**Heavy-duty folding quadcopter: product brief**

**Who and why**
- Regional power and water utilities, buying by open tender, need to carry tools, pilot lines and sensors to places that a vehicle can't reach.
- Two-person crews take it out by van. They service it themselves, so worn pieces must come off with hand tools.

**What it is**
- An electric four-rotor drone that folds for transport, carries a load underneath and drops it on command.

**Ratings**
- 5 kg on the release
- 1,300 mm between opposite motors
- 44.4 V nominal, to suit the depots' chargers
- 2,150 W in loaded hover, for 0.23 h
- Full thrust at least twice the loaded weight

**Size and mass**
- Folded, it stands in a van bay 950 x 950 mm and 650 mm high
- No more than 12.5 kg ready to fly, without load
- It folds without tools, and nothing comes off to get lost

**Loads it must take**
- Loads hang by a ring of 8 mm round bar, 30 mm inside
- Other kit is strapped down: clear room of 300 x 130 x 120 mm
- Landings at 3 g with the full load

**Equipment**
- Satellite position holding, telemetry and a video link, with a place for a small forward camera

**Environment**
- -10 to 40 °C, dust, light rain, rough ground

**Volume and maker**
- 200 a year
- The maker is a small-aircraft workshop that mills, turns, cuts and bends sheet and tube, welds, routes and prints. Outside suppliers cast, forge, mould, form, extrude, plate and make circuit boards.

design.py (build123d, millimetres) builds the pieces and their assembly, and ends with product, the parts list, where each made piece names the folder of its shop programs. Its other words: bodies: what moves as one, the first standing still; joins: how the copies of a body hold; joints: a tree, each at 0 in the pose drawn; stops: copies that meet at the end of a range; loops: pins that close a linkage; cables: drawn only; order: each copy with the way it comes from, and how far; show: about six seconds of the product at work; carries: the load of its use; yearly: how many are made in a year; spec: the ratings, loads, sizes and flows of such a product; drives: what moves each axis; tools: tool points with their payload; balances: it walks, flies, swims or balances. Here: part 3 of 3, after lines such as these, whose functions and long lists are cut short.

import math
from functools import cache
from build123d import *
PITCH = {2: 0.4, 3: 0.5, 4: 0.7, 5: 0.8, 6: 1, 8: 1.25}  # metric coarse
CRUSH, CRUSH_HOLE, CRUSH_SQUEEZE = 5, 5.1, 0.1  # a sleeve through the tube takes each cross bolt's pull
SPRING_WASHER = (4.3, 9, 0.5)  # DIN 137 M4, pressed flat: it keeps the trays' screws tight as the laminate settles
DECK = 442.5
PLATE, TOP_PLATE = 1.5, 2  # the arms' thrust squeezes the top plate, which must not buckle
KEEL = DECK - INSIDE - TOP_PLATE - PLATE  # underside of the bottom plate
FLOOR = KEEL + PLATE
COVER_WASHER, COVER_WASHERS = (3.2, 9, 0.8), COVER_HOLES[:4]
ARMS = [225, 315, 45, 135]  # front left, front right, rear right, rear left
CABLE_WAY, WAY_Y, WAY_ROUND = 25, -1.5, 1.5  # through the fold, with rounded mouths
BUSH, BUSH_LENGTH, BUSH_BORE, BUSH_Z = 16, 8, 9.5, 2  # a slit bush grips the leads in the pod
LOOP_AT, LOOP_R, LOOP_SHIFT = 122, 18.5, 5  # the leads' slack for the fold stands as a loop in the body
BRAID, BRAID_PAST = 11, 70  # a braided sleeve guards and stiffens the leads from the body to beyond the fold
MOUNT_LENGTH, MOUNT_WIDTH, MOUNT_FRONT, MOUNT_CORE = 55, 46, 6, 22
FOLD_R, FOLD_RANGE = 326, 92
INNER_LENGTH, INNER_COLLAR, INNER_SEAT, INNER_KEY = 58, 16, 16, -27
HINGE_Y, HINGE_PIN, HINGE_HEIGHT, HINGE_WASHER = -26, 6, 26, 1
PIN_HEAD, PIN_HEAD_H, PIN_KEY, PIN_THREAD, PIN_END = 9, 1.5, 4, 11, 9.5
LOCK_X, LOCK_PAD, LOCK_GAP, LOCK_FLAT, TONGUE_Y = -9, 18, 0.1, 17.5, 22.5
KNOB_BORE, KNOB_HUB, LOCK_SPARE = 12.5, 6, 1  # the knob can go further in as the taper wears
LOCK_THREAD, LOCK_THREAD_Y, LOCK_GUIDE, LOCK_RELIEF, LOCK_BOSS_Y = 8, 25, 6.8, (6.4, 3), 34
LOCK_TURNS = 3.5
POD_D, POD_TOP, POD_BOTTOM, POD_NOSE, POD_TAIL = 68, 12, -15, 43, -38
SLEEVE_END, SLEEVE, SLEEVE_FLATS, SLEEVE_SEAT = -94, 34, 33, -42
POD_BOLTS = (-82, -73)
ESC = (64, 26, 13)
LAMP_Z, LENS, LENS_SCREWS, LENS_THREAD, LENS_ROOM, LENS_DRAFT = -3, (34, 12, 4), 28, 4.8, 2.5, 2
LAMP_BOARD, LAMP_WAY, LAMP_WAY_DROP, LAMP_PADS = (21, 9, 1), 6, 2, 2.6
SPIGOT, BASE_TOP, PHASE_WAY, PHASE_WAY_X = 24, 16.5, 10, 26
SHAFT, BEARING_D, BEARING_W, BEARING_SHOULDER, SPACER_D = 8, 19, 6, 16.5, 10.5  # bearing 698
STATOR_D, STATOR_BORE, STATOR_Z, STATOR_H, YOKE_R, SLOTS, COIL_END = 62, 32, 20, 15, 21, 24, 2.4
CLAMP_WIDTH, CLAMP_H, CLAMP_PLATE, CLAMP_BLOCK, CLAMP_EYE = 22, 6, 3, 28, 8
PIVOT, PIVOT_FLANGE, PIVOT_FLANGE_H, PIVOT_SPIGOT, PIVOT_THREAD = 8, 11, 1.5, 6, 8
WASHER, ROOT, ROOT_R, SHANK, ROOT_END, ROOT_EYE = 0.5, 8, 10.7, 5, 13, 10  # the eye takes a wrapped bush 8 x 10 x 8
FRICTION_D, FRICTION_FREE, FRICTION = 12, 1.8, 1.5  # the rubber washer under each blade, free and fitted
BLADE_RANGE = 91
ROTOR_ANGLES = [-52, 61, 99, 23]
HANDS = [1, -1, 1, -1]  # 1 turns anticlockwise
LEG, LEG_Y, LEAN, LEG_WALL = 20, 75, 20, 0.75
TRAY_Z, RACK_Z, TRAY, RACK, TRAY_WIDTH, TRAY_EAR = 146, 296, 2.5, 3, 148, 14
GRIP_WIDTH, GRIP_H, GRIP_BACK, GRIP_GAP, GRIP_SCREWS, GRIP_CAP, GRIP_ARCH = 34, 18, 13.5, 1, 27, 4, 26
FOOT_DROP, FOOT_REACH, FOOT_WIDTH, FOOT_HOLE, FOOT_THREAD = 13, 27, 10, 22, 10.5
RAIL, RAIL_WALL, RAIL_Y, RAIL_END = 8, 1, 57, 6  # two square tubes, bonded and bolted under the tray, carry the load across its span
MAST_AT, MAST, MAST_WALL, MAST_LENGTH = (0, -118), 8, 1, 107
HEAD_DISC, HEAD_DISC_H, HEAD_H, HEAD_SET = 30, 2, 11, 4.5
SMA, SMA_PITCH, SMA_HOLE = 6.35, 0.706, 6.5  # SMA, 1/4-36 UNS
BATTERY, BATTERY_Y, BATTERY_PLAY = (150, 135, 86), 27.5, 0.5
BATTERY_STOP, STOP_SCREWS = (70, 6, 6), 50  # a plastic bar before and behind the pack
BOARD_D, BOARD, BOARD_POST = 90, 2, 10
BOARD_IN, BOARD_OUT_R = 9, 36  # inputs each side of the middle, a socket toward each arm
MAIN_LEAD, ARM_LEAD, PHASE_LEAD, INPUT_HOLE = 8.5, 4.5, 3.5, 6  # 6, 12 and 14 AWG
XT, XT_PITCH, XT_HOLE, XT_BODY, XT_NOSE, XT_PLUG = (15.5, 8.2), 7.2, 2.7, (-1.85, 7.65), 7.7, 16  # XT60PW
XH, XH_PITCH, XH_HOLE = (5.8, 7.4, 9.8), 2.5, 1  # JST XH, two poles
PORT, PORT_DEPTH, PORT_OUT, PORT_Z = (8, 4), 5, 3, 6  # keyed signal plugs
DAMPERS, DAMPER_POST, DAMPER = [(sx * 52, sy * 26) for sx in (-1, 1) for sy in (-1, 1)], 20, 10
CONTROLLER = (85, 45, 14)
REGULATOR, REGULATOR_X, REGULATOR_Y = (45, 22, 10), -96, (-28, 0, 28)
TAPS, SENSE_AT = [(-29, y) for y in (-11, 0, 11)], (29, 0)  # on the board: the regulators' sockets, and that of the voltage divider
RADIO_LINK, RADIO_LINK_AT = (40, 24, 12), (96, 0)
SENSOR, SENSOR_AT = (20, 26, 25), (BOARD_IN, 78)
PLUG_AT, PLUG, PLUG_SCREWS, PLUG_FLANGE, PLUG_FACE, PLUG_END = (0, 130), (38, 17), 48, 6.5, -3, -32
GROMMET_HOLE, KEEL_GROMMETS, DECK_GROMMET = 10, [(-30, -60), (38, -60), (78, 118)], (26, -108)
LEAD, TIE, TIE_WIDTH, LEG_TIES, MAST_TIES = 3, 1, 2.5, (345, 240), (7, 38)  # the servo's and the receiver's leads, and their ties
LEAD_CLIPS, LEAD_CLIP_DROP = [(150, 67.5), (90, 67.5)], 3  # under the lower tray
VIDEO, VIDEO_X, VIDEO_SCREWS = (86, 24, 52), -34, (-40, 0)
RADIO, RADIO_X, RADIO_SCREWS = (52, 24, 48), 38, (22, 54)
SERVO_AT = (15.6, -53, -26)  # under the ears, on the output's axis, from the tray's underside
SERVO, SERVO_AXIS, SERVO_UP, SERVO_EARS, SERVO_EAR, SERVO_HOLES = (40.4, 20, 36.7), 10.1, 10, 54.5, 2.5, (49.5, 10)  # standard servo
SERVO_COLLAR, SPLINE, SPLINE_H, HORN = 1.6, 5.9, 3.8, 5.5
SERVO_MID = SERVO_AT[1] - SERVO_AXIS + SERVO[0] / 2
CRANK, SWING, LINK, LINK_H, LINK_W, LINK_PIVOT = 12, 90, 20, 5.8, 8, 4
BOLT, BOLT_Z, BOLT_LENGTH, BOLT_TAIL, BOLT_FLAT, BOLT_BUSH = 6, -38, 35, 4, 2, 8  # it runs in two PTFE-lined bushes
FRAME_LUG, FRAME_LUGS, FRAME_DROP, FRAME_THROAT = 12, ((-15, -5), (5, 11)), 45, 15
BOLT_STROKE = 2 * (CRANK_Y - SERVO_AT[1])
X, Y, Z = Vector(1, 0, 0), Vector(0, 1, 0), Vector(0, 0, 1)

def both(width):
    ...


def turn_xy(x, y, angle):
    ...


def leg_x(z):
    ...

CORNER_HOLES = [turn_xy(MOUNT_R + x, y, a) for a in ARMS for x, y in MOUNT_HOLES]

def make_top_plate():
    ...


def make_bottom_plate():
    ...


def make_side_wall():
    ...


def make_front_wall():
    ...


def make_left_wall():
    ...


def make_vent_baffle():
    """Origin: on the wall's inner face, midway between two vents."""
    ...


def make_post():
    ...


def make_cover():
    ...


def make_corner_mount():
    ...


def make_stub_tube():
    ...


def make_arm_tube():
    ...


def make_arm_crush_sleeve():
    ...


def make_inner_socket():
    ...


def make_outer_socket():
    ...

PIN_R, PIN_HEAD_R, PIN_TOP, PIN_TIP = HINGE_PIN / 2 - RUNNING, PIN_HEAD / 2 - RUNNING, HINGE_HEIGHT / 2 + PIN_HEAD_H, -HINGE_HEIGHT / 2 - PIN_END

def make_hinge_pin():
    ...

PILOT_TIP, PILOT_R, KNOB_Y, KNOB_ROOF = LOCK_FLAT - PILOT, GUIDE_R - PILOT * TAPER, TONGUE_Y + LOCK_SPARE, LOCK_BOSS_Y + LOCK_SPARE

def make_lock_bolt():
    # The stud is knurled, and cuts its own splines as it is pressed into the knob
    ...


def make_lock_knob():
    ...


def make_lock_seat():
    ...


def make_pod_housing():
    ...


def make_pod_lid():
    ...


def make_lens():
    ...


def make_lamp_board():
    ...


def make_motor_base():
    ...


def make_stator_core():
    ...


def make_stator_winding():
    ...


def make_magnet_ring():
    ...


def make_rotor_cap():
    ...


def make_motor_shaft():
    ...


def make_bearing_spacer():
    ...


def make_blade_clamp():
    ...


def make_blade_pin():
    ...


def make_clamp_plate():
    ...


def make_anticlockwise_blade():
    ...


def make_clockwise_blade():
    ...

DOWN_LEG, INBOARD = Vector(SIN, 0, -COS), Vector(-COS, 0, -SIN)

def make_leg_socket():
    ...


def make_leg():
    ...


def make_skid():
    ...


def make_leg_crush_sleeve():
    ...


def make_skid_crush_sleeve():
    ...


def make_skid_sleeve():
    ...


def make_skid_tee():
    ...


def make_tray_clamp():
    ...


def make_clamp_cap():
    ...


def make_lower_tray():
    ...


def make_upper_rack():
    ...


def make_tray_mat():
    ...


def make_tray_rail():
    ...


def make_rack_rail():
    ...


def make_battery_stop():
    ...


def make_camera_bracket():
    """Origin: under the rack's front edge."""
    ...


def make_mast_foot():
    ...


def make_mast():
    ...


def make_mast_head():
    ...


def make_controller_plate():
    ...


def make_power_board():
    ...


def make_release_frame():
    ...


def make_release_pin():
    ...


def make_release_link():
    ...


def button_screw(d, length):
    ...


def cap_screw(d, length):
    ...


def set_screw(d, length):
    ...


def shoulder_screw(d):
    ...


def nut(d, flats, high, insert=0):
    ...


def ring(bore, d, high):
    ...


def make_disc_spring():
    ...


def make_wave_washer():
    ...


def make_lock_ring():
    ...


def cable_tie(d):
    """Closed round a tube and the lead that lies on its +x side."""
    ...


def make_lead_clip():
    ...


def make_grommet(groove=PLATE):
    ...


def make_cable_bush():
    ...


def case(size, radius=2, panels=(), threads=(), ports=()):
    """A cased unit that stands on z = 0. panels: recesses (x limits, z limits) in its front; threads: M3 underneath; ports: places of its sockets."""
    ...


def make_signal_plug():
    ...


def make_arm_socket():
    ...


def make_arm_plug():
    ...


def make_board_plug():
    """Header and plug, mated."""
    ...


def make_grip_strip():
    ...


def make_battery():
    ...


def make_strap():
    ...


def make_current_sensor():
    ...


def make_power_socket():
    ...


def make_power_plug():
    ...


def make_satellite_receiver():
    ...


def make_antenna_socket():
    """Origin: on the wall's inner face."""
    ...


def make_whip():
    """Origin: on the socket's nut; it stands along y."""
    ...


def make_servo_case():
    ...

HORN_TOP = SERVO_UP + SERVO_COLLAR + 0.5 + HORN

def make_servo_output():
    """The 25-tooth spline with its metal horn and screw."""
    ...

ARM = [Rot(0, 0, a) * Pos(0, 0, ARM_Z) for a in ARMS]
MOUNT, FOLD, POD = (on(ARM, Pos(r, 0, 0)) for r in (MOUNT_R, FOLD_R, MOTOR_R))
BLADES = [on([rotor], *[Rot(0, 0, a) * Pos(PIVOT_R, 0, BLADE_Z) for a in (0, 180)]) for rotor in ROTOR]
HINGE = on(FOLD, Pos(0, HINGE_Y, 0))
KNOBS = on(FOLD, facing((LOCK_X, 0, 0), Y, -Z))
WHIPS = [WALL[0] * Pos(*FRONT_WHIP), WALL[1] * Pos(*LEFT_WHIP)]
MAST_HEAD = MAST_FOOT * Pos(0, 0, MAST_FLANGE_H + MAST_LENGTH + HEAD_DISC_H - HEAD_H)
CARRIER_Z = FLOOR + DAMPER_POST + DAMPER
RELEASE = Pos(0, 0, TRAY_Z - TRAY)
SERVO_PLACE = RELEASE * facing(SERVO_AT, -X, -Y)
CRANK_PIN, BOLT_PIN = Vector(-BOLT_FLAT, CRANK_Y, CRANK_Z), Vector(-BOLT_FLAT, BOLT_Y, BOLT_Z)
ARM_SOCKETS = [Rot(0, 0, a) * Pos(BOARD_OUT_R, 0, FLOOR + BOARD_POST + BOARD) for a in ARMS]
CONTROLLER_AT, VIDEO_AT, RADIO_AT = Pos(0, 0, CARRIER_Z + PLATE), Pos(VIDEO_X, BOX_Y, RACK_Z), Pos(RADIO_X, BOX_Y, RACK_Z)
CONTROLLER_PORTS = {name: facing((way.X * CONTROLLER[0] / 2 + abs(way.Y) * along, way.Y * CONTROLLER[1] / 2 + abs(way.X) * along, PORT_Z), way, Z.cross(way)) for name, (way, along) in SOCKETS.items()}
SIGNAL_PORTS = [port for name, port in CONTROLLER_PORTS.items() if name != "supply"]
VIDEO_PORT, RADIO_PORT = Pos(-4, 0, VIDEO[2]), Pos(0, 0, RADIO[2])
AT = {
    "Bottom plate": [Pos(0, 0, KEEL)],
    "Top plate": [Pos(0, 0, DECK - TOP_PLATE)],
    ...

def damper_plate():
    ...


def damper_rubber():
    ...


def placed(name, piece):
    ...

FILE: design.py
if __name__ == "__main__":
    mount, inner, outer, knob = make_corner_mount(), make_inner_socket(), make_outer_socket(), make_lock_knob()
    lock_nut = nut(3, 5.5, 2.4, 1.6)
    assembly = Compound(children=[
        *placed("Bottom plate", make_bottom_plate()),  # Bottom plate
        *placed("Top plate", make_top_plate()),  # Top plate
        *placed("Front wall", make_front_wall()),  # Front wall
        *placed("Left wall", make_left_wall()),  # Left wall
        *placed("Side wall", make_side_wall()),  # Side wall
        *placed("Vent baffle", make_vent_baffle()),  # Vent baffle
        *placed("Post", make_post()),  # Post
        *placed("Cover", make_cover()),  # Cover
        *placed("Red corner mount", mount),  # Red corner mount
        *placed("Black corner mount", mount),  # Black corner mount
        *placed("Stub tube", make_stub_tube()),  # Stub tube
        *placed("Red inner socket", inner),  # Red inner socket
        *placed("Black inner socket", inner),  # Black inner socket
        *placed("Red outer socket", outer),  # Red outer socket
        *placed("Black outer socket", outer),  # Black outer socket
        *placed("Red lock knob", knob),  # Red lock knob

        *placed("Black lock knob", knob),  # Black lock knob
        *placed("Lock bolt", make_lock_bolt()),  # Lock bolt
        *placed("Lock seat", make_lock_seat()),  # Lock seat
        *placed("Keeper screw", set_screw(2, 3)),  # Keeper screw
        *placed("Lock ring", make_lock_ring()),  # Lock ring
        *placed("Hinge pin", make_hinge_pin()),  # Hinge pin
        *placed("Hinge spring", make_disc_spring()),  # Hinge spring
        *placed("Hinge nut", nut(6, 10, 5.2, 1.8)),  # Hinge nut
        *placed("Hinge washer", ring(6.4, 12, HINGE_WASHER)),  # Hinge washer
        *placed("Arm tube", make_arm_tube()),  # Arm tube
        *placed("Arm crush sleeve", make_arm_crush_sleeve()),  # Arm crush sleeve
        *placed("Cable bush", make_cable_bush()),  # Cable bush
        *placed("Pod housing", make_pod_housing()),  # Pod housing
        *placed("Pod lid", make_pod_lid()),  # Pod lid
        *placed("Speed controller", case(ESC)),  # Speed controller
        *placed("Lamp board", make_lamp_board()),  # Lamp board
        *placed("Lens", make_lens()),  # Lens
        *placed("Motor base", make_motor_base()),  # Motor base
        *placed("Stator core", make_stator_core()),  # Stator core
        *placed("Stator winding", make_stator_winding()),  # Stator winding
        *placed("Bearing outer ring", ring(12.1, BEARING_D, BEARING_W)),  # Bearing outer ring
        *placed("Bearing inner ring", ring(SHAFT, 11.5, BEARING_W)),  # Bearing inner ring
        *placed("Bearing spacer", make_bearing_spacer()),  # Bearing spacer
        *placed("Bearing spring", make_wave_washer()),  # Bearing spring
        *placed("Motor shaft", make_motor_shaft()),  # Motor shaft
        *placed("Magnet ring", make_magnet_ring()),  # Magnet ring
        *placed("Rotor cap", make_rotor_cap()),  # Rotor cap
        *placed("Shaft washer", ring(5.3, 10, 1)),  # Shaft washer
        *placed("Shaft screw", button_screw(5, 8)),  # Shaft screw
        *placed("Balance screw", button_screw(3, 3)),  # Balance screw
        *placed("Blade clamp", make_blade_clamp()),  # Blade clamp
        *placed("Clamp plate", make_clamp_plate()),  # Clamp plate
        *placed("Anticlockwise blade", make_anticlockwise_blade()),  # Anticlockwise blade
        *placed("Clockwise blade", make_clockwise_blade()),  # Clockwise blade
        *placed("Friction washer", ring(PIVOT + 0.3, FRICTION_D, FRICTION_FREE)),  # Friction washer
        *placed("Blade washer", ring(PIVOT + 0.3, CLAMP_WIDTH - 2, WASHER)),  # Blade washer
        *placed("Blade bush", ring(PIVOT, ROOT_EYE, ROOT)),  # Blade bush
        *placed("Blade pin", make_blade_pin()),  # Blade pin
        *placed("Plate washer", ring(4.3, 9, 0.8)),  # Plate washer
        *placed("Blade screw", button_screw(4, 8)),  # Blade screw
        *placed("Hub screw", cap_screw(3, 12)),  # Hub screw
        *placed("Motor screw", cap_screw(3, 8)),  # Motor screw
        *placed("Lid screw", button_screw(3, 8)),  # Lid screw
        *placed("Lens screw", cap_screw(2, 8)),  # Lens screw
        *placed("Inner pinch screw", cap_screw(3, 12)),  # Inner pinch screw
        *placed("Outer pinch screw", cap_screw(3, 12)),  # Outer pinch screw
        *placed("Mount pinch screw", cap_screw(3, 12)),  # Mount pinch screw
        *placed("Mount key screw", button_screw(3, 5)),  # Mount key screw
        *placed("Inner key screw", button_screw(3, 5)),  # Inner key screw
        *placed("Outer key screw", button_screw(3, 5)),  # Outer key screw
        *placed("Pod pinch screw", cap_screw(2, 10)),  # Pod pinch screw
        *placed("Arm bolt", cap_screw(3, 40)),  # Arm bolt
        *placed("Arm nut", lock_nut),  # Arm nut
        *placed("Deck screw", button_screw(3, 8)),  # Deck screw
        *placed("Keel screw", button_screw(3, 8)),  # Keel screw
        *placed("Cover washer", ring(*COVER_WASHER)),  # Cover washer
        *placed("Cover screw", button_screw(3, 10)),  # Cover screw
        *placed("Leg socket", make_leg_socket()),  # Leg socket
        *placed("Leg socket screw", button_screw(3, 8)),  # Leg socket screw
        *placed("Leg pinch screw", cap_screw(3, 12)),  # Leg pinch screw
        *placed("Leg", make_leg()),  # Leg
        *placed("Leg crush sleeve", make_leg_crush_sleeve()),  # Leg crush sleeve
        *placed("Skid tee", make_skid_tee()),  # Skid tee
        *placed("Skid", make_skid()),  # Skid
        *placed("Skid crush sleeve", make_skid_crush_sleeve()),  # Skid crush sleeve
        *placed("Skid sleeve", make_skid_sleeve()),  # Skid sleeve
        *placed("Leg bolt", button_screw(3, 30)),  # Leg bolt
        *placed("Leg nut", lock_nut),  # Leg nut
        *placed("Tray clamp", make_tray_clamp()),  # Tray clamp
        *placed("Clamp cap", make_clamp_cap()),  # Clamp cap
        *placed("Clamp screw", cap_screw(3, 12)),  # Clamp screw
        *placed("Upper rack", make_upper_rack()),  # Upper rack
        *placed("Lower tray", make_lower_tray()),  # Lower tray
        *placed("Tray mat", make_tray_mat()),  # Tray mat
        *placed("Tray rail", make_tray_rail()),  # Tray rail
        *placed("Rack rail", make_rack_rail()),  # Rack rail
        *placed("Rail bolt", button_screw(3, 16)),  # Rail bolt
        *placed("Rail nut", lock_nut),  # Rail nut
        *placed("Spring washer", ring(*SPRING_WASHER)),  # Spring washer
        *placed("Tray screw", button_screw(4, 12)),  # Tray screw
        *placed("Camera bracket", make_camera_bracket()),  # Camera bracket
        *placed("Video transmitter", case(VIDEO, 2, [((-17, 4), (35, 44)), ((-10, -4), (21, 27))], [x - VIDEO_X for x in VIDEO_SCREWS], [VIDEO_PORT])),  # Video transmitter
        *placed("Data radio", case(RADIO, 2, [((-23, 5), (34, 43)), ((-23, 21), (5, 29))], [x - RADIO_X for x in RADIO_SCREWS], [RADIO_PORT])),  # Data radio
        *placed("Bracket screw", button_screw(3, 10)),  # Bracket screw
        *placed("Radio screw", button_screw(3, 8)),  # Radio screw
        *placed("Battery stop", make_battery_stop()),  # Battery stop
        *placed("Stop screw", button_screw(3, 8)),  # Stop screw
        *placed("Grip strip", make_grip_strip()),  # Grip strip
        *placed("Battery", make_battery()),  # Battery
        *placed("Battery strap", make_strap()),  # Battery strap
        *placed("Power socket", make_power_socket()),  # Power socket
        *placed("Power plug", make_power_plug()),  # Power plug
        *placed("Socket screw", button_screw(3, 8)),  # Socket screw
        *placed("Current sensor", make_current_sensor()),  # Current sensor
        *placed("Power board", make_power_board()),  # Power board
        *placed("Arm socket", make_arm_socket()),  # Arm socket
        *placed("Arm plug", make_arm_plug()),  # Arm plug
        *placed("Board plug", make_board_plug()),  # Board plug
        *placed("Board spacer", ring(3, 6, BOARD_POST)),  # Board spacer
        *placed("Board screw", button_screw(3, 6)),  # Board screw
        *placed("Avionics regulator", case(REGULATOR)),  # Avionics regulator
        *placed("Radio regulator", case(REGULATOR)),  # Radio regulator
        *placed("Servo regulator", case(REGULATOR)),  # Servo regulator
        *placed("Control receiver", case(RADIO_LINK)),  # Control receiver
        *placed("Damper post", ring(4, 8, DAMPER_POST)),  # Damper post
        *placed("Damper screw", button_screw(4, 8)),  # Damper screw
        *placed("Damper lower plate", damper_plate()),  # Damper lower plate
        *placed("Damper rubber", damper_rubber()),  # Damper rubber
        *placed("Damper upper plate", damper_plate()),  # Damper upper plate
        *placed("Controller plate", make_controller_plate()),  # Controller plate
        *placed("Damper nut", nut(4, 7, 3.2)),  # Damper nut
        *placed("Flight controller", case(CONTROLLER, 4, ports=CONTROLLER_PORTS.values())),  # Flight controller
        *placed("Supply plug", make_signal_plug()),  # Supply plug
        *placed("Signal plug", make_signal_plug()),  # Signal plug
        *placed("Grommet", make_grommet()),  # Grommet
        *placed("Deck grommet", make_grommet(TOP_PLATE)),  # Deck grommet
        *placed("Mast foot", make_mast_foot()),  # Mast foot
        *placed("Mast", make_mast()),  # Mast
        *placed("Mast head", make_mast_head()),  # Mast head
        *placed("Satellite receiver", make_satellite_receiver()),  # Satellite receiver
        *placed("Mast screw", button_screw(3, 10)),  # Mast screw
        *placed("Mast nut", lock_nut),  # Mast nut
        *placed("Mast set screw", set_screw(3, 3)),  # Mast set screw
        *placed("Mast tie", cable_tie(MAST)),  # Mast tie
        *placed("Leg tie", cable_tie(LEG)),  # Leg tie
        *placed("Lead clip", make_lead_clip()),  # Lead clip
        *placed("Antenna socket", make_antenna_socket()),  # Antenna socket
        *placed("Antenna nut", nut(SMA, 8, 2)),  # Antenna nut
        *placed("Whip antenna", make_whip()),  # Whip antenna
        *placed("Release frame", make_release_frame()),  # Release frame
        *placed("Front release bush", ring(BOLT, BOLT_BUSH, FRAME_LUGS[0][1] - FRAME_LUGS[0][0])),  # Front release bush
        *placed("Rear release bush", ring(BOLT, BOLT_BUSH, FRAME_LUGS[1][1] - FRAME_LUGS[1][0])),  # Rear release bush
        *placed("Release screw", button_screw(4, 8)),  # Release screw
        *placed("Servo case", make_servo_case()),  # Servo case
        *placed("Servo output", make_servo_output()),  # Servo output
        *placed("Servo screw", button_screw(3, 8)),  # Servo screw
        *placed("Release link", make_release_link()),  # Release link
        *placed("Release pin", make_release_pin()),  # Release pin
        *placed("Link screw", shoulder_screw(LINK_PIVOT)),  # Link screw
    ])


# ======== Product

CARBON, BLACK, RED, ORANGE = "#26292e plastic", "#1f2023 anodised", "#d0301f anodised", "#d9641e anodised"
ALU, HARD_ALU, LAMINATE, NYLON, STEEL = "aluminium 6061-T6", "aluminium 7075-T6", "G10 laminate", "PA6-GF30", "stainless steel"
MOTOR = "frameless brushless outrunner motor 6215, 24 slots, 28 poles, 180 KV, 44.4 V 58 A"
SERVO_NAME = "digital metal-gear servo 20 kg cm, standard case, with 25T aluminium horn, 6.8 V"
DAMPER_NAME = "silicone gel mount 10 x 10 M4, hexagon end plates, two studs 10 mm, 1 N/mm"
PLUG_NAME = "anti-spark battery connector, two poles, for 6 AWG, 250 A"
XT_NAME = "XT60 connector, board socket and cable plug, 30 A, 60 A peak"
BUSH_METAL = "mild steel strip with sintered bronze and PTFE lining"


def made(folder, material, finish):
    return {"folder": folder, "material": material, "finish": finish}


def unit(name, material, finish, grams, *threads):
    return {"bought": name, "material": material, "finish": finish, "grams": grams, **({"threads": list(threads)} if threads else {})}


def standard(name, finish=STEEL):
    return {"bought": name, "finish": finish}


def thread(male, d, start, depth, pitch=None):
    return {"male": male, "d": d, "pitch": pitch or PITCH[d], "from": list(start), "to": [start[0], start[1], start[2] + depth]}


def names(piece, picks=None):
    return [f"{piece}-{k + 1}" for k in (range(len(AT[piece])) if picks is None else picks)]


def share(piece, k, parts=4):
    """The numbers of those copies that belong to arm or leg k."""
    n = len(AT[piece]) // parts
    return range(k * n, (k + 1) * n)


def of(k, *pieces):
    return [name for piece in pieces for name in names(piece, share(piece, k))]


def coloured(piece, k):
    return f"{('Red', 'Black')[k // 2]} {piece}-{k % 2 + 1}"


def blade_name(k, j):
    return f"{'Anticlockwise' if HANDS[k] > 0 else 'Clockwise'} blade-{k // 2 * 2 + j + 1}"


def place_of(copy):
    piece, _, number = copy.rpartition("-")
    return AT[piece][int(number) - 1]


def point(place, at=(0, 0, 0)):
    return [round(v, 3) for v in (place * Pos(*at)).position]


def heading(place, way):
    return [round(v, 5) for v in ((place * Pos(*way)).position - place.position).normalized()]


def put(copies, way=Z, travel=30, like=None):
    """Steps that bring copies in from way, which is given in each copy's own axes."""
    steps = {}
    for copy in [copies] if isinstance(copies, str) else copies:
        steps.setdefault(tuple(heading(place_of(like or copy), way)), []).append(copy)
    return [{"put": together, "from": list(side), "travel": travel} for side, together in steps.items()]


def group(name, first, *steps):
    return [{"group": name, "steps": [{"put": [first]}, *sum(steps, [])]}]


def bearing(k):
    return [f"Bearing outer ring-{k + 1}", f"Bearing inner ring-{k + 1}"]


def arm_steps(k):
    n, mount, inner, outer = k + 1, coloured("corner mount", k), coloured("inner socket", k), coloured("outer socket", k)
    rotor = group(f"rotor {n}", f"Rotor cap-{n}", put(of(k, "Motor shaft"), Z, 40), put(of(k, "Magnet ring"), -Z), put(of(k, "Balance screw")))
    motor = group(f"motor {n}", f"Motor base-{n}", put(bearing(2 * k), -Z), put(of(k, "Bearing spacer")), put(of(k, "Bearing spring")), put(bearing(2 * k + 1)), put(of(k, "Stator core", "Stator winding")),
                  put(f"@rotor {n}", Z, 40, mount), put(of(k, "Shaft washer")), put(of(k, "Shaft screw")))
    lid = group(f"lid {n}", f"Pod lid-{n}", put(of(k, "Speed controller")))
    pod = group(f"pod {n}", f"Pod housing-{n}", put(f"Cable bush-{n}", Z, 70), put(f"@motor {n}", Z, 30, mount), put(of(k, "Motor screw"), Z, 40), put(of(k, "Lamp board")), put(of(k, "Lens")), put(of(k, "Lens screw")),
                put(f"@lid {n}", -Z, 30, mount), put(of(k, "Lid screw")))
    root = group(f"root {n}", mount, put(of(k, "Stub tube"), Z, 60), put(of(k, "Mount key screw")), put(of(k, "Mount pinch screw")),
                 put(inner, X, 60), put(of(k, "Inner key screw")), put(of(k, "Inner pinch screw")), put(of(k, "Lock seat")))
    knob = group(f"knob {n}", coloured("lock knob", k), put(of(k, "Lock bolt"), -Z))
    hub = group(f"hub {n}", f"Blade clamp-{n}", put(of(k, "Blade pin"), -Z))
    blades = [step for j in (0, 1) for step in group(f"blade {2 * k + j + 1}", blade_name(k, j), put(f"Blade bush-{2 * k + j + 1}"))]
    fitted = (put(outer, X, 40) + put(of(k, "Hinge washer"), -Y) + put(of(k, "Hinge pin"), Z, 40) + put(of(k, "Hinge spring")) + put(of(k, "Hinge nut"))
              + put(of(k, "Lock ring")) + put(f"@knob {n}", Y, 30, mount) + put(of(k, "Keeper screw"))
              + put(of(k, "Arm tube"), Z, 50) + put(of(k, "Outer key screw")) + put(of(k, "Outer pinch screw")) + put(of(k, "Arm crush sleeve"), Z, 35)
              + put(f"@pod {n}", X, 60, mount) + put(of(k, "Arm bolt"), Z, 50) + put(of(k, "Pod pinch screw")) + put(of(k, "Arm nut")))
    propeller = (put(f"@hub {n}", like=mount) + put(of(k, "Hub screw")) + put(of(k, "Friction washer")) + put(f"@blade {2 * k + 1}", like=mount) + put(f"@blade {2 * k + 2}", like=mount)
                 + put(of(k, "Blade washer")) + put(of(k, "Clamp plate")) + put(of(k, "Plate washer")) + put(of(k, "Blade screw")))
    return {"aside": rotor + motor + lid + pod + root + knob + hub + blades, "root": put(f"@root {n}", Z, 60, mount), "arm": fitted, "propeller": propeller}


def plugged(copy, way, out):
    """A plug comes down through the hatch, and is then pushed home."""
    pulled = [round(out * v, 3) for v in heading(place_of(copy), way)]
    return {"put": [copy], "path": [pulled, [0, 0, 50]]}


def leg_steps(side):
    legs, tees = (2 * side, 2 * side + 1), names("Skid tee", (2 * side, 2 * side + 1))
    lower = [4 + 2 * k + j for k in legs for j in (0, 1)]
    return ([step for k in legs for step in group(f"leg {k + 1}", f"Leg-{k + 1}", put(of(k, "Leg crush sleeve")))]
            + group(f"skid {side + 1}", f"Skid-{side + 1}", put(names("Skid crush sleeve", legs)), put(tees[0], -Y, 210), put(tees[1], Y, 210), *[put(f"@leg {k + 1}", Z, 40, tees[0]) for k in legs],
                    put(names("Leg bolt", lower), Z, 40), put(names("Leg nut", lower)), put(f"Skid sleeve-{legs[0] + 1}", -Z, 160), put(f"Skid sleeve-{legs[1] + 1}", Z, 160))
            + put(f"@skid {side + 1}", -Z, 40, tees[0]) + put(names("Leg bolt", legs), Z, 40) + put(names("Leg nut", legs)) + put(names("Leg pinch screw", legs)))


def tray_steps(level_number):
    grips = share("Tray clamp", level_number, 2)
    return put(names("Tray clamp", grips), -X, 20) + put(names("Clamp cap", grips), X, 20) + put(names("Clamp screw", share("Clamp screw", level_number, 2)))


def each(*pieces):
    return [step for piece in pieces for step in put(names(piece))]


def cable(d, finish, *points):
    return {"d": d, "finish": finish, "through": list(points)}


def via(at, way, place=Pos(0, 0, 0), body="frame"):
    return [body, point(place, at), heading(place, way)]


PAD_Z = FLOOR + BOARD_POST + BOARD
WIRE_RED, WIRE_BLACK, WIRE_WHITE = "red rubber", "black rubber", "white plastic"


def at_port(name, inward=False):
    """Where a lead leaves its plug on the flight controller."""
    return via((0, 0, PORT_OUT), -Z if inward else Z, CONTROLLER_AT * CONTROLLER_PORTS[name])


def arm_cables(k):
    arm, fold, pod, body = ARM[k], FOLD[k], POD[k], f"arm {k + 1}"
    esc_top, over_bolts = POD_BOTTOM + ESC[2], (CRUSH + ARM_LEAD) / 2 + 0.5

    def loop(y, r):  # the fold draws 30 mm out of it
        quarters = [(turn_xy(0, -r, 90 * q), turn_xy(1, 0, 90 * q), y + LOOP_SHIFT * (q - 2) / 1.5) for q in range(5)]
        return [via((LOOP_AT + x, side, z), (dx, 0, dz), arm) for (x, z), (dx, dz), side in quarters]

    def through_fold(y, z):
        return [via((-MOUNT_CORE - 5, y, z), X, MOUNT[k]), via((-INNER_SEAT, y + WAY_Y, z), X, fold), via((INNER_SEAT, y + WAY_Y, z), X, fold, body), via((BRAID_PAST, y, z), X, fold, body)]

    def to_pod(y, z):  # over the cross bolts, into the bush
        return [via((POD_BOLTS[0], y, z + over_bolts), X, pod, body), via((POD_BOLTS[1], y, z + over_bolts), X, pod, body),
                via((SLEEVE_SEAT, y, z + BUSH_Z), X, pod, body), via((SLEEVE_SEAT + BUSH_LENGTH, y, z + BUSH_Z), X, pod, body)]

    def in_pod(*points):
        return [via(at, way, pod, body) for at, way in points]

    # Every lead crosses the controller's top in a bow to its far end, so that the lid can be lowered with the controller on it
    power = [cable(ARM_LEAD, colour, via((XT_BODY[1] + XT_PLUG, s * XT_PITCH / 2, XT[1] / 2), X, ARM_SOCKETS[k]), *loop(s * 2.3, LOOP_R), *through_fold(s * 2.3, 0), *to_pod(s * 2.3, 0),
                   *in_pod(((-4, s * 10.5, 4), X), ((24, s * 9.7, esc_top + ARM_LEAD / 2), X))) for s, colour in ((1, WIRE_RED), (-1, WIRE_BLACK))]
    signal = cable(2, WIRE_WHITE, at_port(f"motor {k + 1}"), via((72, 0, 8), (1, 0, -0.3), arm), *loop(0, LOOP_R - 3.4), *through_fold(0, 3.4), *to_pod(0, 3.4),
                   *in_pod(((-1, 6.4, 1.5), X), ((18, 6.4, esc_top + 1), X)))
    braid = cable(BRAID, "black fabric", *through_fold(0, 0))
    phases = [cable(PHASE_LEAD, WIRE_BLACK, *in_pod(((-14, y, esc_top + PHASE_LEAD / 2), X), ((x + PHASE_WAY_X - 11, y, esc_top + PHASE_LEAD / 2), X), ((x + PHASE_WAY_X, y * 0.8, esc_top + 13), Z),
                                                    ((x + PHASE_WAY_X, y * 0.8, STATOR_Z - COIL_END), Z))) for x, y in ((-2, 0), (0.6, 3.6), (0.6, -3.6))]
    lamps = [cable(1, colour, *in_pod(((-10, s * 12.4, esc_top + 0.5), X), ((25, s * 12.4, esc_top + 0.5), X), ((33.5, s * LAMP_PADS / 2, esc_top + 0.55), X), ((POD_NOSE, s * LAMP_PADS / 2, LAMP_Z - LAMP_WAY_DROP), X)))
             for s, colour in ((-1, WIRE_RED), (1, WIRE_BLACK))]
    return [*power, signal, braid, *phases, *lamps]


def body_cables():
    pack_back, lead_z, box_z, chip_z = BATTERY_Y + BATTERY[1] / 2, PAD_Z + MAIN_LEAD / 2, FLOOR + 5, CARRIER_Z + PLATE + PORT_Z
    regulator_in, plug_top = REGULATOR_X + REGULATOR[0] / 2, PAD_Z + XH[2]
    video, radio, servo = KEEL_GROMMETS
    leads = []
    for x, colour in ((BOARD_IN, WIRE_RED), (-BOARD_IN, WIRE_BLACK)):
        leads += [cable(MAIN_LEAD, colour, via((x, pack_back, RACK_Z + 28), Y), via((x, PLUG_AT[1], FLOOR + PLUG_END), Z)),
                  cable(MAIN_LEAD, colour, via((x, PLUG_AT[1] - PLUG[1] / 2, lead_z), -Y), via((x, SENSOR_AT[1], lead_z), -Y), via((x, 0, lead_z), -Y))]
    for y, (x, tap) in zip(REGULATOR_Y, TAPS):
        leads += [cable(1.8, colour, via((x, tap + s * XH_PITCH / 2, plug_top), Z), via((x - 8, tap + s * XH_PITCH / 2, plug_top + 6), -X), via((-56, y * 0.5 + s * 3, PAD_Z + 4), (-1, 0, -1)),
                        via((regulator_in, y + s * 5, box_z), -X)) for s, colour in ((1, WIRE_RED), (-1, WIRE_BLACK))]
    lid_z, servo_x = FLOOR + REGULATOR[2], SERVO_AT[0] + SERVO[2] - SERVO_UP - 4
    mast_x, mast_y, puck = MAST_AT[0] + (MAST + LEAD) / 2, MAST_AT[1], MAST_HEAD.position.Z
    tied, past, clipped = (LEG + LEAD) / 2, GRIP_WIDTH / 2 + LEAD, TRAY_Z - TRAY - LEAD_CLIP_DROP
    front_whip, left_whip = (point(place, (0, 0, -9)) for place in WHIPS)
    return leads + [
        cable(2.5, WIRE_RED, via((REGULATOR_X, 0, lid_z), Z), via((-68, 0, chip_z), X), at_port("supply", True)),
        cable(2.5, WIRE_WHITE, via((RADIO_LINK_AT[0], 0, FLOOR + RADIO_LINK[2]), Z), via((68, 0, chip_z), -X), at_port("receiver", True)),
        cable(2, WIRE_WHITE, via((SENSOR_AT[0], SENSOR_AT[1], FLOOR + SENSOR[2]), Z), via((SENSOR_AT[0], 55, chip_z), -Y), at_port("current", True)),
        cable(1.8, WIRE_WHITE, via((*SENSE_AT, plug_top), Z), via((SENSE_AT[0] + 8, 2, plug_top + 6), X), via((62, 12, plug_top + 4), X), via((69, 12, CARRIER_Z + 2), Z), via((62, 12, chip_z), -X), at_port("voltage", True)),
        cable(LEAD, WIRE_BLACK, via((mast_x + 12, mast_y, puck + HEAD_H), (-0.6, 0, -1)), *[via((mast_x, mast_y, puck - drop), -Z) for drop in MAST_TIES], via((*DECK_GROMMET, DECK + 4), -Z), via((*DECK_GROMMET, DECK - 4), -Z),
              via((20, -88, CARRIER_Z), Y), at_port("satellite", True)),
        cable(2, WIRE_RED, via((REGULATOR_X + 10, REGULATOR_Y[0], lid_z), Z), via((-62, -42, FLOOR + 29), (1, -0.5, 0)), via((video[0] - 1.5, video[1], FLOOR + 4), -Z), via((video[0] - 1.5, video[1], KEEL - 4), -Z),
              via((0, 0, PORT_OUT), -Z, VIDEO_AT * VIDEO_PORT)),
        cable(2, WIRE_BLACK, via((video[0] + 1.5, video[1], RACK_Z + VIDEO[2]), Z), via((video[0] + 1.5, video[1], FLOOR + 4), Z), via((-60, -64, left_whip[2] + 4), -X), via((-110, -60, left_whip[2] + 4), -X), via(left_whip, -X)),
        cable(2.5, WIRE_WHITE, at_port("radio"), via((*radio, FLOOR + 6), -Z), via((*radio, KEEL - 4), -Z), via((0, 0, PORT_OUT), -Z, RADIO_AT * RADIO_PORT)),
        cable(2, WIRE_BLACK, via((RADIO_LINK_AT[0], -RADIO_LINK[1] / 2, box_z), -Y), via((55, -62, box_z - 2), (-1, -0.8, 0)), via((-10, -98, box_z), (-1, -0.5, 0)), via(front_whip, -Y)),
        cable(2, WIRE_WHITE, at_port("servo"), via((REGULATOR_X + 10, REGULATOR_Y[2], lid_z), -Z)),
        cable(LEAD, WIRE_BLACK, via((REGULATOR_X - 10, REGULATOR_Y[2], lid_z), Z), via((-66, 58, FLOOR + 34), (1, 1, 0)), via((20, 108, FLOOR + 32), X), via((*servo, FLOOR + 4), -Z), via((*servo, KEEL - 4), -Z),
              *[via((leg_x(z), LEG_Y + out, z), DOWN_LEG) for z, out in ((LEG_TIES[0], tied), (RACK_Z + FOOT_DROP, past), (LEG_TIES[1], tied), (TRAY_Z + 2 * FOOT_DROP, past))],
              via((leg_x(TRAY_Z) - 30, LEG_Y + past, clipped), -X), *[via((x, y, clipped), -X) for x, y in LEAD_CLIPS], via((58, RAIL_Y, TRAY_Z - TRAY - RAIL - LEAD - 1), (-1, -1, -0.3)),
              via((servo_x, SERVO_MID + SERVO[0] / 2, TRAY_Z - TRAY + SERVO_AT[2]), -Y)),
    ]


ALL = range(4)
STEPS = [arm_steps(k) for k in ALL]
UNLOCKED = 360 * LOCK_TURNS
PARKED = [hand * (arm + 90 - angle) % 360 for hand, arm, angle in zip(HANDS, ARMS, ROTOR_ANGLES)]  # each hub across its arm
FULL_SPEED = 6290 * 6  # degrees a second

pieces = {
    "Bottom plate": made("bottom_plate", LAMINATE, CARBON),
    "Top plate": made("top_plate", LAMINATE, CARBON),
    "Front wall": made("front_wall", LAMINATE, CARBON),
    "Left wall": made("left_wall", LAMINATE, CARBON),
    "Side wall": made("side_wall", LAMINATE, CARBON),
    "Vent baffle": made("vent_baffle", "PA12", "#3c3d40 plastic"),
    "Post": made("post", ALU, RED),
    "Cover": made("cover", "ABS", "#2a2f3a plastic"),
    **{f"{name} {piece}": made(piece.replace(" ", "_"), material, finish) for name, finish in (("Red", RED), ("Black", BLACK))
       for piece, material in (("corner mount", ALU), ("inner socket", HARD_ALU), ("outer socket", HARD_ALU), ("lock knob", HARD_ALU))},
    "Stub tube": made("stub_tube", ALU, BLACK),
    "Arm tube": made("arm_tube", ALU, BLACK),
    **{f"{name} crush sleeve": made(f"{name.lower()}_crush_sleeve", ALU, "aluminium") for name in ("Arm", "Leg", "Skid")},
    "Hinge pin": made("hinge_pin", "alloy steel 42CrMo4", "zinc steel"),
    "Lock bolt": made("lock_bolt", "stainless steel 303", STEEL),
    "Lock seat": made("lock_seat", "phosphor bronze", "bronze"),
    "Pod housing": made("pod_housing", ALU, BLACK),
    "Pod lid": made("pod_lid", ALU, BLACK),
    "Lamp board": made("lamp_board", "FR4", "white plastic"),
    "Lens": made("lens", "PC", "#3fe0a0 plastic"),
    "Motor base": made("motor_base", ALU, BLACK),
    "Bearing spacer": made("bearing_spacer", ALU, "aluminium"),
    "Motor shaft": made("motor_shaft", "stainless steel 420", STEEL),
    "Rotor cap": made("rotor_cap", HARD_ALU, BLACK),
    "Blade clamp": made("blade_clamp", HARD_ALU, BLACK),
    "Clamp plate": made("clamp_plate", HARD_ALU, BLACK),
    "Blade pin": made("blade_pin", "stainless steel 303", STEEL),
    "Anticlockwise blade": made("anticlockwise_blade", NYLON, "#30353c plastic"),
    "Clockwise blade": made("clockwise_blade", NYLON, "#30353c plastic"),
    "Leg socket": made("leg_socket", ALU, BLACK),
    "Leg": made("leg", ALU, BLACK),
    "Skid": made("skid", ALU, BLACK),
    "Skid tee": made("skid_tee", NYLON, "black plastic"),
    "Skid sleeve": made("skid_sleeve", "foam", "#2b2c30 rubber"),
    "Tray clamp": made("tray_clamp", ALU, BLACK),
    "Clamp cap": made("clamp_cap", ALU, BLACK),
    "Upper rack": made("upper_rack", LAMINATE, CARBON),
    "Lower tray": made("lower_tray", LAMINATE, CARBON),
    "Tray mat": made("tray_mat", "foam", "#2b2c30 rubber"),
    "Tray rail": made("tray_rail", ALU, BLACK),
    "Rack rail": made("rack_rail", ALU, BLACK),
    "Battery stop": made("battery_stop", "acetal (POM)", "black plastic"),
    "Camera bracket": made("camera_bracket", "PA12", "#3c3d40 plastic"),
    "Power board": made("power_board", "FR4", "black plastic"),
    "Controller plate": made("controller_plate", LAMINATE, CARBON),
    "Mast foot": made("mast_foot", ALU, BLACK),
    "Mast": made("mast", ALU, BLACK),
    "Mast head": made("mast_head", ALU, BLACK),
    "Release frame": made("release_frame", ALU, ORANGE),
    "Release link": made("release_link", ALU, RED),
    "Release pin": made("release_pin", "stainless steel 303", STEEL),
    "Stator core": unit(MOTOR, "electrical steel", "grey paint", 110),
    "Stator winding": unit(MOTOR, "copper", "copper", 55),
    "Magnet ring": unit(MOTOR, "steel", BLACK, 85),
    "Bearing outer ring": {"bought": "BEARING 698-2RS"},
    "Bearing inner ring": {"bought": "BEARING 698-2RS"},
    "Speed controller": unit("brushless speed controller, potted, 12S 80 A, with 12 V lamp output and adjustable battery current limit", "aluminium", BLACK, 55),
    "Flight controller": unit("flight controller with gyros, accelerometers and barometer, 5 V 2 W", "ABS", "dark grey plastic", 40),
    "Control receiver": unit("radio control receiver 2.4 GHz, 5 V 0.5 W", "ABS", "black plastic", 12),
    "Satellite receiver": unit("GNSS receiver with compass, 5 V 0.5 W", "ABS", "#2a3038 plastic", 30),
    "Avionics regulator": unit("step-down regulator, potted, 14S to 5 V 5 A", "aluminium", "blue paint", 22),
    "Radio regulator": unit("step-down regulator, potted, 14S to 12 V 3 A", "aluminium", "blue paint", 22),
    "Servo regulator": unit("step-down regulator, potted, 14S to 6.8 V 5 A", "aluminium", "blue paint", 22),
    "Current sensor": unit("Hall current sensor 300 A, 5 V", "PBT", "blue plastic", 18),
    "Video transmitter": unit("video transmitter, 12 V 6 W", "aluminium", BLACK, 110, *[thread(False, 3, (x - VIDEO_X, 0, 0), 6.5) for x in VIDEO_SCREWS]),
    "Data radio": unit("telemetry data radio with built-in antenna, 5 V 2 W", "aluminium", "#2c2d30 paint", 60, *[thread(False, 3, (x - RADIO_X, 0, 0), 6.5) for x in RADIO_SCREWS]),
    "Battery": unit("lithium polymer battery pack 12S 44.4 V 14 Ah 20C, with protection board, 200 A slow fuse and thermistor", "lithium polymer cells", "#17171a plastic", 3700),
    "Battery strap": {**unit("hook-and-loop battery strap 20 x 550", "fabric", "black fabric", 10), "flexible": True},
    "Power socket": unit(PLUG_NAME, "PA6", "black plastic", 34, *[thread(False, 3, (x, 0, 0), PLUG_FLANGE) for x in both(PLUG_SCREWS)]),
    "Power plug": unit(PLUG_NAME, "PA6", "black plastic", 30),
    "Arm socket": unit(XT_NAME, "PA6", "yellow plastic", 3.5),
    "Arm plug": unit(XT_NAME, "PA6", "yellow plastic", 3.3),
    "Board plug": unit("JST XH header with its plug, two poles, 3 A", "PA6", "white plastic", 0.4),
    "Supply plug": unit("keyed power plug, 2 mm pitch, two poles, 3 A", "PA6", "white plastic", 0.2),
    "Signal plug": unit("keyed signal plug, 1.25 mm pitch, 1 A", "PA6", "white plastic", 0.2),
    "Grip strip": unit("self-adhesive anti-slip rubber strip 15 x 100 x 1", "rubber", "black rubber", 1.8),
    "Whip antenna": unit("whip antenna with SMA elbow, 175 mm", "TPE", "black plastic", 16, thread(False, SMA, (0, 0, 0), 7, SMA_PITCH)),
    "Antenna socket": unit("SMA bulkhead socket with coaxial lead", "brass", "brass", 3, thread(True, SMA, (0, 0, 0), 10, SMA_PITCH)),
    "Antenna nut": unit("SMA panel nut 1/4-36", "brass", BLACK, 0.5, thread(False, SMA, (0, 0, 0), 2, SMA_PITCH)),
    "Servo case": unit(SERVO_NAME, "pa6, glass-filled", "black plastic", 57),
    "Servo output": unit(SERVO_NAME, "aluminium", "aluminium", 4, thread(False, 3, (CRANK, 0, HORN_TOP), -HORN)),
    "Grommet": unit("thin-lipped rubber grommet, hole 10, bore 7, groove 1.5, 4.5 high", "rubber", "black rubber", 0.4),
    "Deck grommet": unit("thin-lipped rubber grommet, hole 10, bore 7, groove 2, 5 high", "rubber", "black rubber", 0.4),
    "Cable bush": unit("slit rubber strain-relief cable bush for a 16 mm hole, bore 9.5", "rubber", "black rubber", 1.6),
    "Damper lower plate": unit(DAMPER_NAME, "zinc steel", "zinc steel", 2.2, thread(True, 4, (0, 0, 0), -10)),
    "Damper upper plate": unit(DAMPER_NAME, "zinc steel", "zinc steel", 2.2, thread(True, 4, (0, 0, 0), -10)),
    "Damper rubber": {**unit(DAMPER_NAME, "silicone", "black rubber", 0.55), "flexible": True},
    "Damper post": unit("aluminium round spacer M4 x 20, threaded, outside 8", "aluminium", "aluminium", 2.16, thread(False, 4, (0, 0, 0), DAMPER_POST)),
    "Board spacer": unit("aluminium round spacer M3 x 10, threaded, outside 6", "aluminium", "aluminium", 0.6, thread(False, 3, (0, 0, 0), BOARD_POST)),
    "Blade bush": unit("wrapped composite bush 8 x 10 x 8", BUSH_METAL, "tin-plated steel", 1.7),
    "Front release bush": unit("wrapped composite bush 6 x 8 x 10", BUSH_METAL, "tin-plated steel", 1.65),
    "Rear release bush": unit("wrapped composite bush 6 x 8 x 6", BUSH_METAL, "tin-plated steel", 0.99),
    "Bearing spring": {**unit("wave spring washer for bearing 626, 18.6 x 15.3 x 0.25, 25 N", "spring steel", "bright steel", 0.172), "flexible": True},
    "Hinge spring": {**unit("disc spring DIN 2093 A, 12.5 x 6.2 x 0.7, 660 N", "spring steel 51CrV4", "phosphated, dark grey", 0.51), "flexible": True},

    "Cover washer": unit("large or penny washer ISO7093 M3, 9 x 0.8, zinc steel", "mild steel", "zinc steel", 0.35),
    "Link screw": unit("shoulder screw 4 x 6, M3, 12.9", "alloy steel 12.9", "zinc steel", 1.7, thread(True, 3, (0, 0, -1.5), -5.5)),
    "Hinge washer": unit("phenolic fibre friction washer M6, 6.4 x 12 x 1", "phenolic laminate", "brown plastic", 0.11),
    "Blade washer": unit("ptfe shim M8, 8.3 x 20 x 0.5", "ptfe", "white plastic", 0.28),
    "Friction washer": unit("rubber washer NBR 70, 8.3 x 12 x 1.8", "rubber", "black rubber", 0.13),
    **{name: {**unit("cable tie 2.5 x 100, nylon, 80 N", "PA6", "black plastic", 0.25), "flexible": True} for name in ("Leg tie", "Mast tie")},
    "Lead clip": unit("self-adhesive nylon clip for a 3 mm lead", "PA6", "black plastic", 0.35),
    "Lock ring": standard("ORING 11x1", "black rubber"),
    "Hinge nut": standard("ISO7040 M6", "blackened steel"),
    # Screws in tapped holes are set with threadlocker, but those through lens and cover, which it would crack, have a nylon patch
    # The cross bolts have self-locking nuts
    "Shaft washer": standard("ISO7089 M5"),
    "Shaft screw": standard("ISO7380 M5x8"),  # carries no torque: that goes from the cap through the four hub screws
    "Balance screw": standard("ISO7380 M3x3"),
    "Hub screw": standard("ISO4762 M3x12"),
    "Plate washer": standard("ISO7089 M4", "blackened steel"),
    "Blade screw": standard("ISO7380 M4x8"),
    "Keeper screw": standard("ISO4026 M2x3", "blackened steel"),
    **{f"{name} key screw": standard("ISO7380 M3x5", "blackened steel") for name in ("Mount", "Inner", "Outer")},
    "Motor screw": standard("ISO4762 M3x8"),
    "Lens screw": standard("ISO4762 M2x8", "blackened steel"),
    **{name: standard("ISO4762 M3x12", "blackened steel") for name in ("Mount pinch screw", "Inner pinch screw", "Outer pinch screw", "Leg pinch screw", "Clamp screw")},
    **{name: standard("ISO7380 M3x8") for name in ("Lid screw", "Deck screw", "Keel screw", "Leg socket screw", "Radio screw", "Stop screw", "Socket screw", "Servo screw")},
    **{name: standard("ISO7380 M3x10") for name in ("Cover screw", "Bracket screw", "Mast screw")},
    **{name: standard("ISO10511 M3") for name in ("Arm nut", "Mast nut")},
    **{name: standard("ISO10511 M3", "blackened steel") for name in ("Leg nut", "Rail nut")},
    "Rail bolt": standard("ISO7380 M3x16", "blackened steel"),
    "Pod pinch screw": standard("ISO4762 M2x10", "blackened steel"),  # tightened to 0.3 N m
    "Arm bolt": standard("ISO4762 M3x40"),
    "Leg bolt": standard("ISO7380 M3x30", "blackened steel"),
    "Board screw": standard("ISO7380 M3x6"),
    "Spring washer": standard("DIN137 M4", "blackened steel"),
    "Tray screw": standard("ISO7380 M4x12"),
    "Damper screw": standard("ISO7380 M4x8"),
    "Damper nut": standard("ISO4032 M4"),
    "Release screw": standard("ISO7380 M4x8", "blackened steel"),
    "Mast set screw": standard("ISO4026 M3x3"),
}
pieces["Lock bolt"]["threads"] = [thread(True, LOCK_THREAD, (0, 0, KNOB_ROOF), LOCK_THREAD_Y - KNOB_ROOF)]
pieces["Hinge pin"]["threads"] = [thread(True, HINGE_PIN, (0, 0, PIN_TIP), PIN_THREAD)]
for colour in ("Red", "Black"):
    pieces[f"{colour} outer socket"]["threads"] = [{"male": False, "d": LOCK_THREAD, "pitch": PITCH[LOCK_THREAD], "from": [LOCK_X, LOCK_BOSS_Y, 0], "to": [LOCK_X, LOCK_THREAD_Y - LOCK_SPARE, 0]}]

bodies, joints, stops, joins = {"frame": ["Bottom plate-1"]}, [], [], []
for k in ALL:
    n, inner, outer, knob = k + 1, coloured("inner socket", k), coloured("outer socket", k), coloured("lock knob", k)
    bolt, taper_seat, keeper = of(k, "Lock bolt", "Lock seat", "Keeper screw")
    bodies[f"arm {n}"] = [outer, *of(k, "Lock ring", "Arm tube", "Outer key screw", "Outer pinch screw", "Arm crush sleeve", "Arm bolt", "Arm nut", "Cable bush", "Pod housing", "Pod pinch screw", "Pod lid", "Lid screw",
                                     "Speed controller", "Lamp board", "Lens", "Lens screw", "Motor base", "Motor screw", "Stator core", "Stator winding", "Bearing outer ring", "Bearing spring")]
    bodies[f"knob {n}"] = [knob, bolt, keeper]
    bodies[f"rotor {n}"] = of(k, "Rotor cap", "Magnet ring", "Motor shaft", "Bearing inner ring", "Bearing spacer", "Shaft washer", "Shaft screw", "Balance screw",
                              "Blade clamp", "Blade pin", "Clamp plate", "Hub screw", "Plate washer", "Blade screw", "Blade washer", "Friction washer")
    joints += [
        {"name": f"fold {n}", "type": "hinge", "on": "frame", "moves": f"arm {n}", "at": point(HINGE[k]), "axis": [0, 0, -1], "range": [0, FOLD_RANGE],
         "after": {f"lock {n}": UNLOCKED}, "holds_by": [f"Hinge washer-{2 * n - 1}", outer]},
        {"name": f"lock {n}", "type": "screw", "on": f"arm {n}", "moves": f"knob {n}", "at": point(KNOBS[k], (0, 0, LOCK_BOSS_Y)), "axis": heading(KNOBS[k], Z), "pitch": PITCH[LOCK_THREAD],
         "range": [0, UNLOCKED], "holds_by": [f"Lock ring-{n}", knob]},
        {"name": f"rotor {n}", "type": "hinge", "on": f"arm {n}", "moves": f"rotor {n}", "at": point(POD[k], (0, 0, STATOR_Z)), "axis": [0, 0, HANDS[k]]},
    ]
    stops += [{"joint": f"fold {n}", "at": angle, "between": [outer, inner]} for angle in (0, FOLD_RANGE)]
    stops += [{"joint": f"lock {n}", "at": 0, "between": [bolt, taper_seat]}, {"joint": f"lock {n}", "at": UNLOCKED, "between": [keeper, outer]}]
    for j, letter in enumerate("ab"):
        name = f"blade {n}{letter}"
        bodies[name] = [blade_name(k, j), f"Blade bush-{2 * k + j + 1}"]
        joins += [[*bodies[name], "press"], [f"Blade pin-{2 * k + j + 1}", f"Blade clamp-{n}", "press"]]
        joints.append({"name": name, "type": "hinge", "on": f"rotor {n}", "moves": name, "at": point(BLADES[k][j]), "axis": [0, 0, 1], "range": [-BLADE_RANGE, BLADE_RANGE],
                       "holds_by": [f"Friction washer-{2 * k + j + 1}", blade_name(k, j)]})
        stops += [{"joint": name, "at": angle, "between": [blade_name(k, j), f"Blade clamp-{n}"]} for angle in (-BLADE_RANGE, BLADE_RANGE)]
    joins += [[inner, f"Stub tube-{n}", "clamp"], [outer, f"Arm tube-{n}", "clamp"], [f"Pod housing-{n}", f"Arm tube-{n}", "clamp"],
              [coloured("corner mount", k), f"Stub tube-{n}", "clamp"], [f"Leg socket-{n}", f"Leg-{n}", "clamp"], [f"Skid tee-{n}", f"Leg-{n}", "clamp"],
              [bolt, knob, "press"], [taper_seat, inner, "press"],
              [f"Stator core-{n}", f"Motor base-{n}", "glue"], [f"Magnet ring-{n}", f"Rotor cap-{n}", "glue"], [f"Motor shaft-{n}", f"Rotor cap-{n}", "press"],
              [f"Speed controller-{n}", f"Pod lid-{n}", "glue"], [f"Skid sleeve-{n}", f"Skid-{k // 2 + 1}", "press"],
              [f"Cable bush-{n}", f"Pod housing-{n}", "press"], [f"Bearing outer ring-{2 * n - 1}", f"Motor base-{n}", "press"],
              *[[ring_name, f"Motor shaft-{n}", "press"] for ring_name in of(k, "Bearing inner ring")],
              *[[f"{half}-{n + level_number}", f"Leg-{n}", "clamp"] for level_number in (0, 4) for half in ("Tray clamp", "Clamp cap")]]
bodies.update({"horn": ["Servo output-1", "Link screw-1"], "link": ["Release link-1"], "pin": ["Release pin-1", "Link screw-2"]})
joints += [
    {"name": "release", "type": "hinge", "on": "frame", "moves": "horn", "at": point(SERVO_PLACE), "axis": [-1, 0, 0], "range": [0, SWING]},
    {"name": "link", "type": "hinge", "on": "horn", "moves": "link", "at": point(RELEASE, CRANK_PIN), "axis": [1, 0, 0]},
    {"name": "pin", "type": "slide", "on": "frame", "moves": "pin", "at": point(RELEASE, (0, 0, BOLT_Z)), "axis": [0, -1, 0], "range": [0, round(BOLT_STROKE, 1)]},
]
joins += [[f"{end} release bush-1", "Release frame-1", "press"] for end in ("Front", "Rear")]
joins += [[part, "Lower tray-1", "glue"] for part in names("Tray rail") + names("Tray mat")]
joins += [[baffle, side, "glue"] for k, side in enumerate(["Front wall-1", "Left wall-1", *names("Side wall")]) for baffle in of(k, "Vent baffle")]
joins += [[plug, "Power board-1", "solder"] for plug in names("Arm socket") + names("Board plug")]
joins += [[plug, f"{name}-1", "press"] for plug, name in zip(names("Signal plug"), ["Flight controller"] * len(SIGNAL_PORTS) + ["Video transmitter", "Data radio"])]
joins += [["Supply plug-1", "Flight controller-1", "press"]]
joins += [[f"{name}-1", "Bottom plate-1", "glue"] for name in ("Avionics regulator", "Radio regulator", "Servo regulator", "Control receiver", "Current sensor")]
joins += [["Flight controller-1", "Controller plate-1", "glue"], ["Satellite receiver-1", "Mast head-1", "glue"], *[[clip, "Lower tray-1", "glue"] for clip in names("Lead clip")],
          *[[f"Lamp board-{k + 1}", f"Pod housing-{k + 1}", "glue"] for k in ALL], *[[strip, "Upper rack-1", "glue"] for strip in names("Grip strip")]]
joins += [*[[strap, "Battery-1", "tie"] for strap in names("Battery strap")], *[[tie, "Leg-2", "tie"] for tie in names("Leg tie")], *[[tie, "Mast-1", "tie"] for tie in names("Mast tie")]]

DAMPER_PARTS = ("Damper lower plate", "Damper rubber", "Damper upper plate")
order = [
    *sum((steps["aside"] for steps in STEPS), []),
    *group("mast", "Mast foot-1", each("Mast"), each("Mast head"), each("Mast set screw"), each("Satellite receiver")),
    *group("deck", "Top plate-1", put("Deck grommet-1"), put("@mast", like="Mast-1"), each("Mast screw", "Mast nut")),
    *group("release", "Release frame-1", put("Front release bush-1", -Z, 70), put("Rear release bush-1"), put(["Servo case-1", "Servo output-1"], Z, 50, "Servo case-1"), each("Servo screw"),
           put("Release pin-1", Z, 50), each("Release link", "Link screw")),
    *group("tray", "Lower tray-1", put(names("Tray rail"), -Z), put(names("Rail bolt", ALL)), put(names("Rail nut", ALL)),
           put("@release", -Z, like="Lower tray-1"), put(names("Spring washer", (8, 9))), each("Release screw", "Tray mat", "Lead clip")),
    *group("rack", "Upper rack-1", put(names("Rail bolt", (4, 5))), put("Rack rail-1", -Z), put(names("Rail nut", (4, 5))),
           each("Video transmitter", "Data radio"), put("Camera bracket-1", -Y, 40), each("Bracket screw", "Radio screw", "Battery stop", "Stop screw", "Grip strip")),
    *group("board", "Power board-1", each("Arm socket", "Board plug")),
    {"put": ["Bottom plate-1"]},
    *put(names("Leg socket"), -Z), *each("Leg socket screw", "Post", "Board spacer", "Damper post"),
    *put(names("Keel screw", range(len(CORNER_HOLES), len(AT["Keel screw"])))), *put(names("Board screw", ALL)), *each("Damper screw"),
    *sum((steps["root"] for steps in STEPS), []), *put(names("Keel screw", range(len(CORNER_HOLES)))),
    *put(names("Grommet", range(3))), *each("Power socket", "Socket screw", "Current sensor"), *put("@board", like="Power board-1"), *put(names("Board screw", range(4, 8))),
    *each("Avionics regulator", "Radio regulator", "Servo regulator", "Control receiver"),
    *[step for k in ALL for step in put(of(k, *DAMPER_PARTS), like="Bottom plate-1")],
    *each("Controller plate", "Damper nut", "Flight controller"),
    *put(["Front wall-1", "Left wall-1", *names("Side wall")], Y, 60), *put(names("Antenna socket"), -Z, 15), *each("Antenna nut"), *put(names("Vent baffle"), -Z, 10),
    *put("@deck", like="Top plate-1"), *each("Deck screw"),
    *leg_steps(0), *leg_steps(1),
    *tray_steps(0), *put("@rack", -Z, 30, "Upper rack-1"), *put(names("Spring washer", ALL)), *put(names("Tray screw", ALL)),
    *tray_steps(1), *put("@tray", -Z, 30, "Lower tray-1"), *put(names("Spring washer", range(4, 8))), *put(names("Tray screw", range(4, 8))),
    *sum((steps["arm"] for steps in STEPS), []),
    *[plugged(plug, X, 15) for plug in names("Arm plug")], *[plugged(plug, Z, 8) for plug in names("Supply plug") + names("Signal plug")[:-2]], *put(names("Signal plug")[-2:], Z, 10),
    *each("Cover", "Cover washer", "Cover screw"), *sum((steps["propeller"] for steps in STEPS), []),
    {"put": names("Mast tie") + names("Leg tie"), "in_place": "tied"},
    *each("Whip antenna"), {"put": ["Battery-1"], "path": [[0, 0, BATTERY_STOP[2] - 0.5], [0, 220, 0]]}, {"put": names("Battery strap"), "in_place": "threaded"}, *put("Power plug-1", -Z),
]

product = {
    "name": "Heavy-duty folding quadcopter",
    "yearly": 200,
    "pieces": pieces,
    "bodies": bodies,
    "joins": joins,
    "joints": joints,
    "stops": stops,
    "loops": [{"between": ["link", "pin"], "at": point(RELEASE, BOLT_PIN), "axis": [1, 0, 0]}],
    "drives": [*[{"joint": f"rotor {k + 1}", "by": [f"Stator core-{k + 1}", f"Magnet ring-{k + 1}"], "rated": 1.4, "peak": 2.9, "speed": FULL_SPEED, "brake": False} for k in ALL],
               {"joint": "release", "by": ["Servo case-1", "Servo output-1"], "rated": 0.65, "peak": 1.9, "speed": 375, "brake": False}],
    "tools": [{"on": "Release pin-1", "at": point(RELEASE, (0, 0, BOLT_Z)), "payload_kg": 5}],
    "balances": True,
    "carries": [{"on": ["Release pin-1"], "newtons": 49}],
    # 44.4 V, 48 A in loaded hover, 180 A in bursts, as each speed controller is set to draw no more than 45 A: battery with its 200 A slow fuse, 6 AWG, 250 A anti-spark plug (pulled, it isolates all), current sensor, power board
    #   each pod: an XT60 plug and two 12 AWG leads (12 A in hover, 45 A peak) to its 80 A controller, three 14 AWG phase leads to the stator, 12 V 50 mA to the lamp board
    #   throttle: one signal lead from the flight controller to each pod; the radio's kill command stops all four
    #   each regulator: a pair of leads on a JST XH plug, behind a 2 A fuse on the power board
    #   pack voltage: a divider on the power board (100k and 5k6, 2.7 V at full charge) and its lead to the flight controller, which warns and lands on a low pack
    # 5 V 5 A from the avionics regulator, on a 3 A plug: flight controller, and through it control receiver, satellite receiver, current sensor and data radio
    # 12 V 3 A from the radio regulator: video transmitter
    # Coaxial leads: control receiver to the front whip, video transmitter to the left whip
    # 6.8 V 5 A from the servo regulator: release servo (2.6 A at stall), with the flight controller's pulse in the same lead
    # A lead of several cores is drawn as one, and the plugs of the servo's and the coaxial leads are left out
    "cables": [*sum((arm_cables(k) for k in ALL), []), *body_cables()],
    "order": order,
    "show": [
        {"light": True, "seconds": 0.3},
        {"move": {f"rotor {k + 1}": 1080 for k in ALL}, "seconds": 1.5, "steady": True},
        {"move": {**{f"rotor {k + 1}": 1620 + PARKED[k] for k in ALL}, "release": SWING}, "seconds": 1, "steady": True},
        {"move": {**{f"blade {k + 1}{letter}": angle for k in ALL for letter, angle in (("a", -90), ("b", 90))}, "release": 0}, "seconds": 1},
        {"move": {f"lock {k + 1}": UNLOCKED for k in ALL}, "seconds": 0.7},
        {"move": {f"fold {k + 1}": 90 for k in ALL}, "seconds": 1.5},
    ],
    "spec": {"grams": 11250, "volts": 44.4, "watts": 2150, "run_hours": 0.23},
}
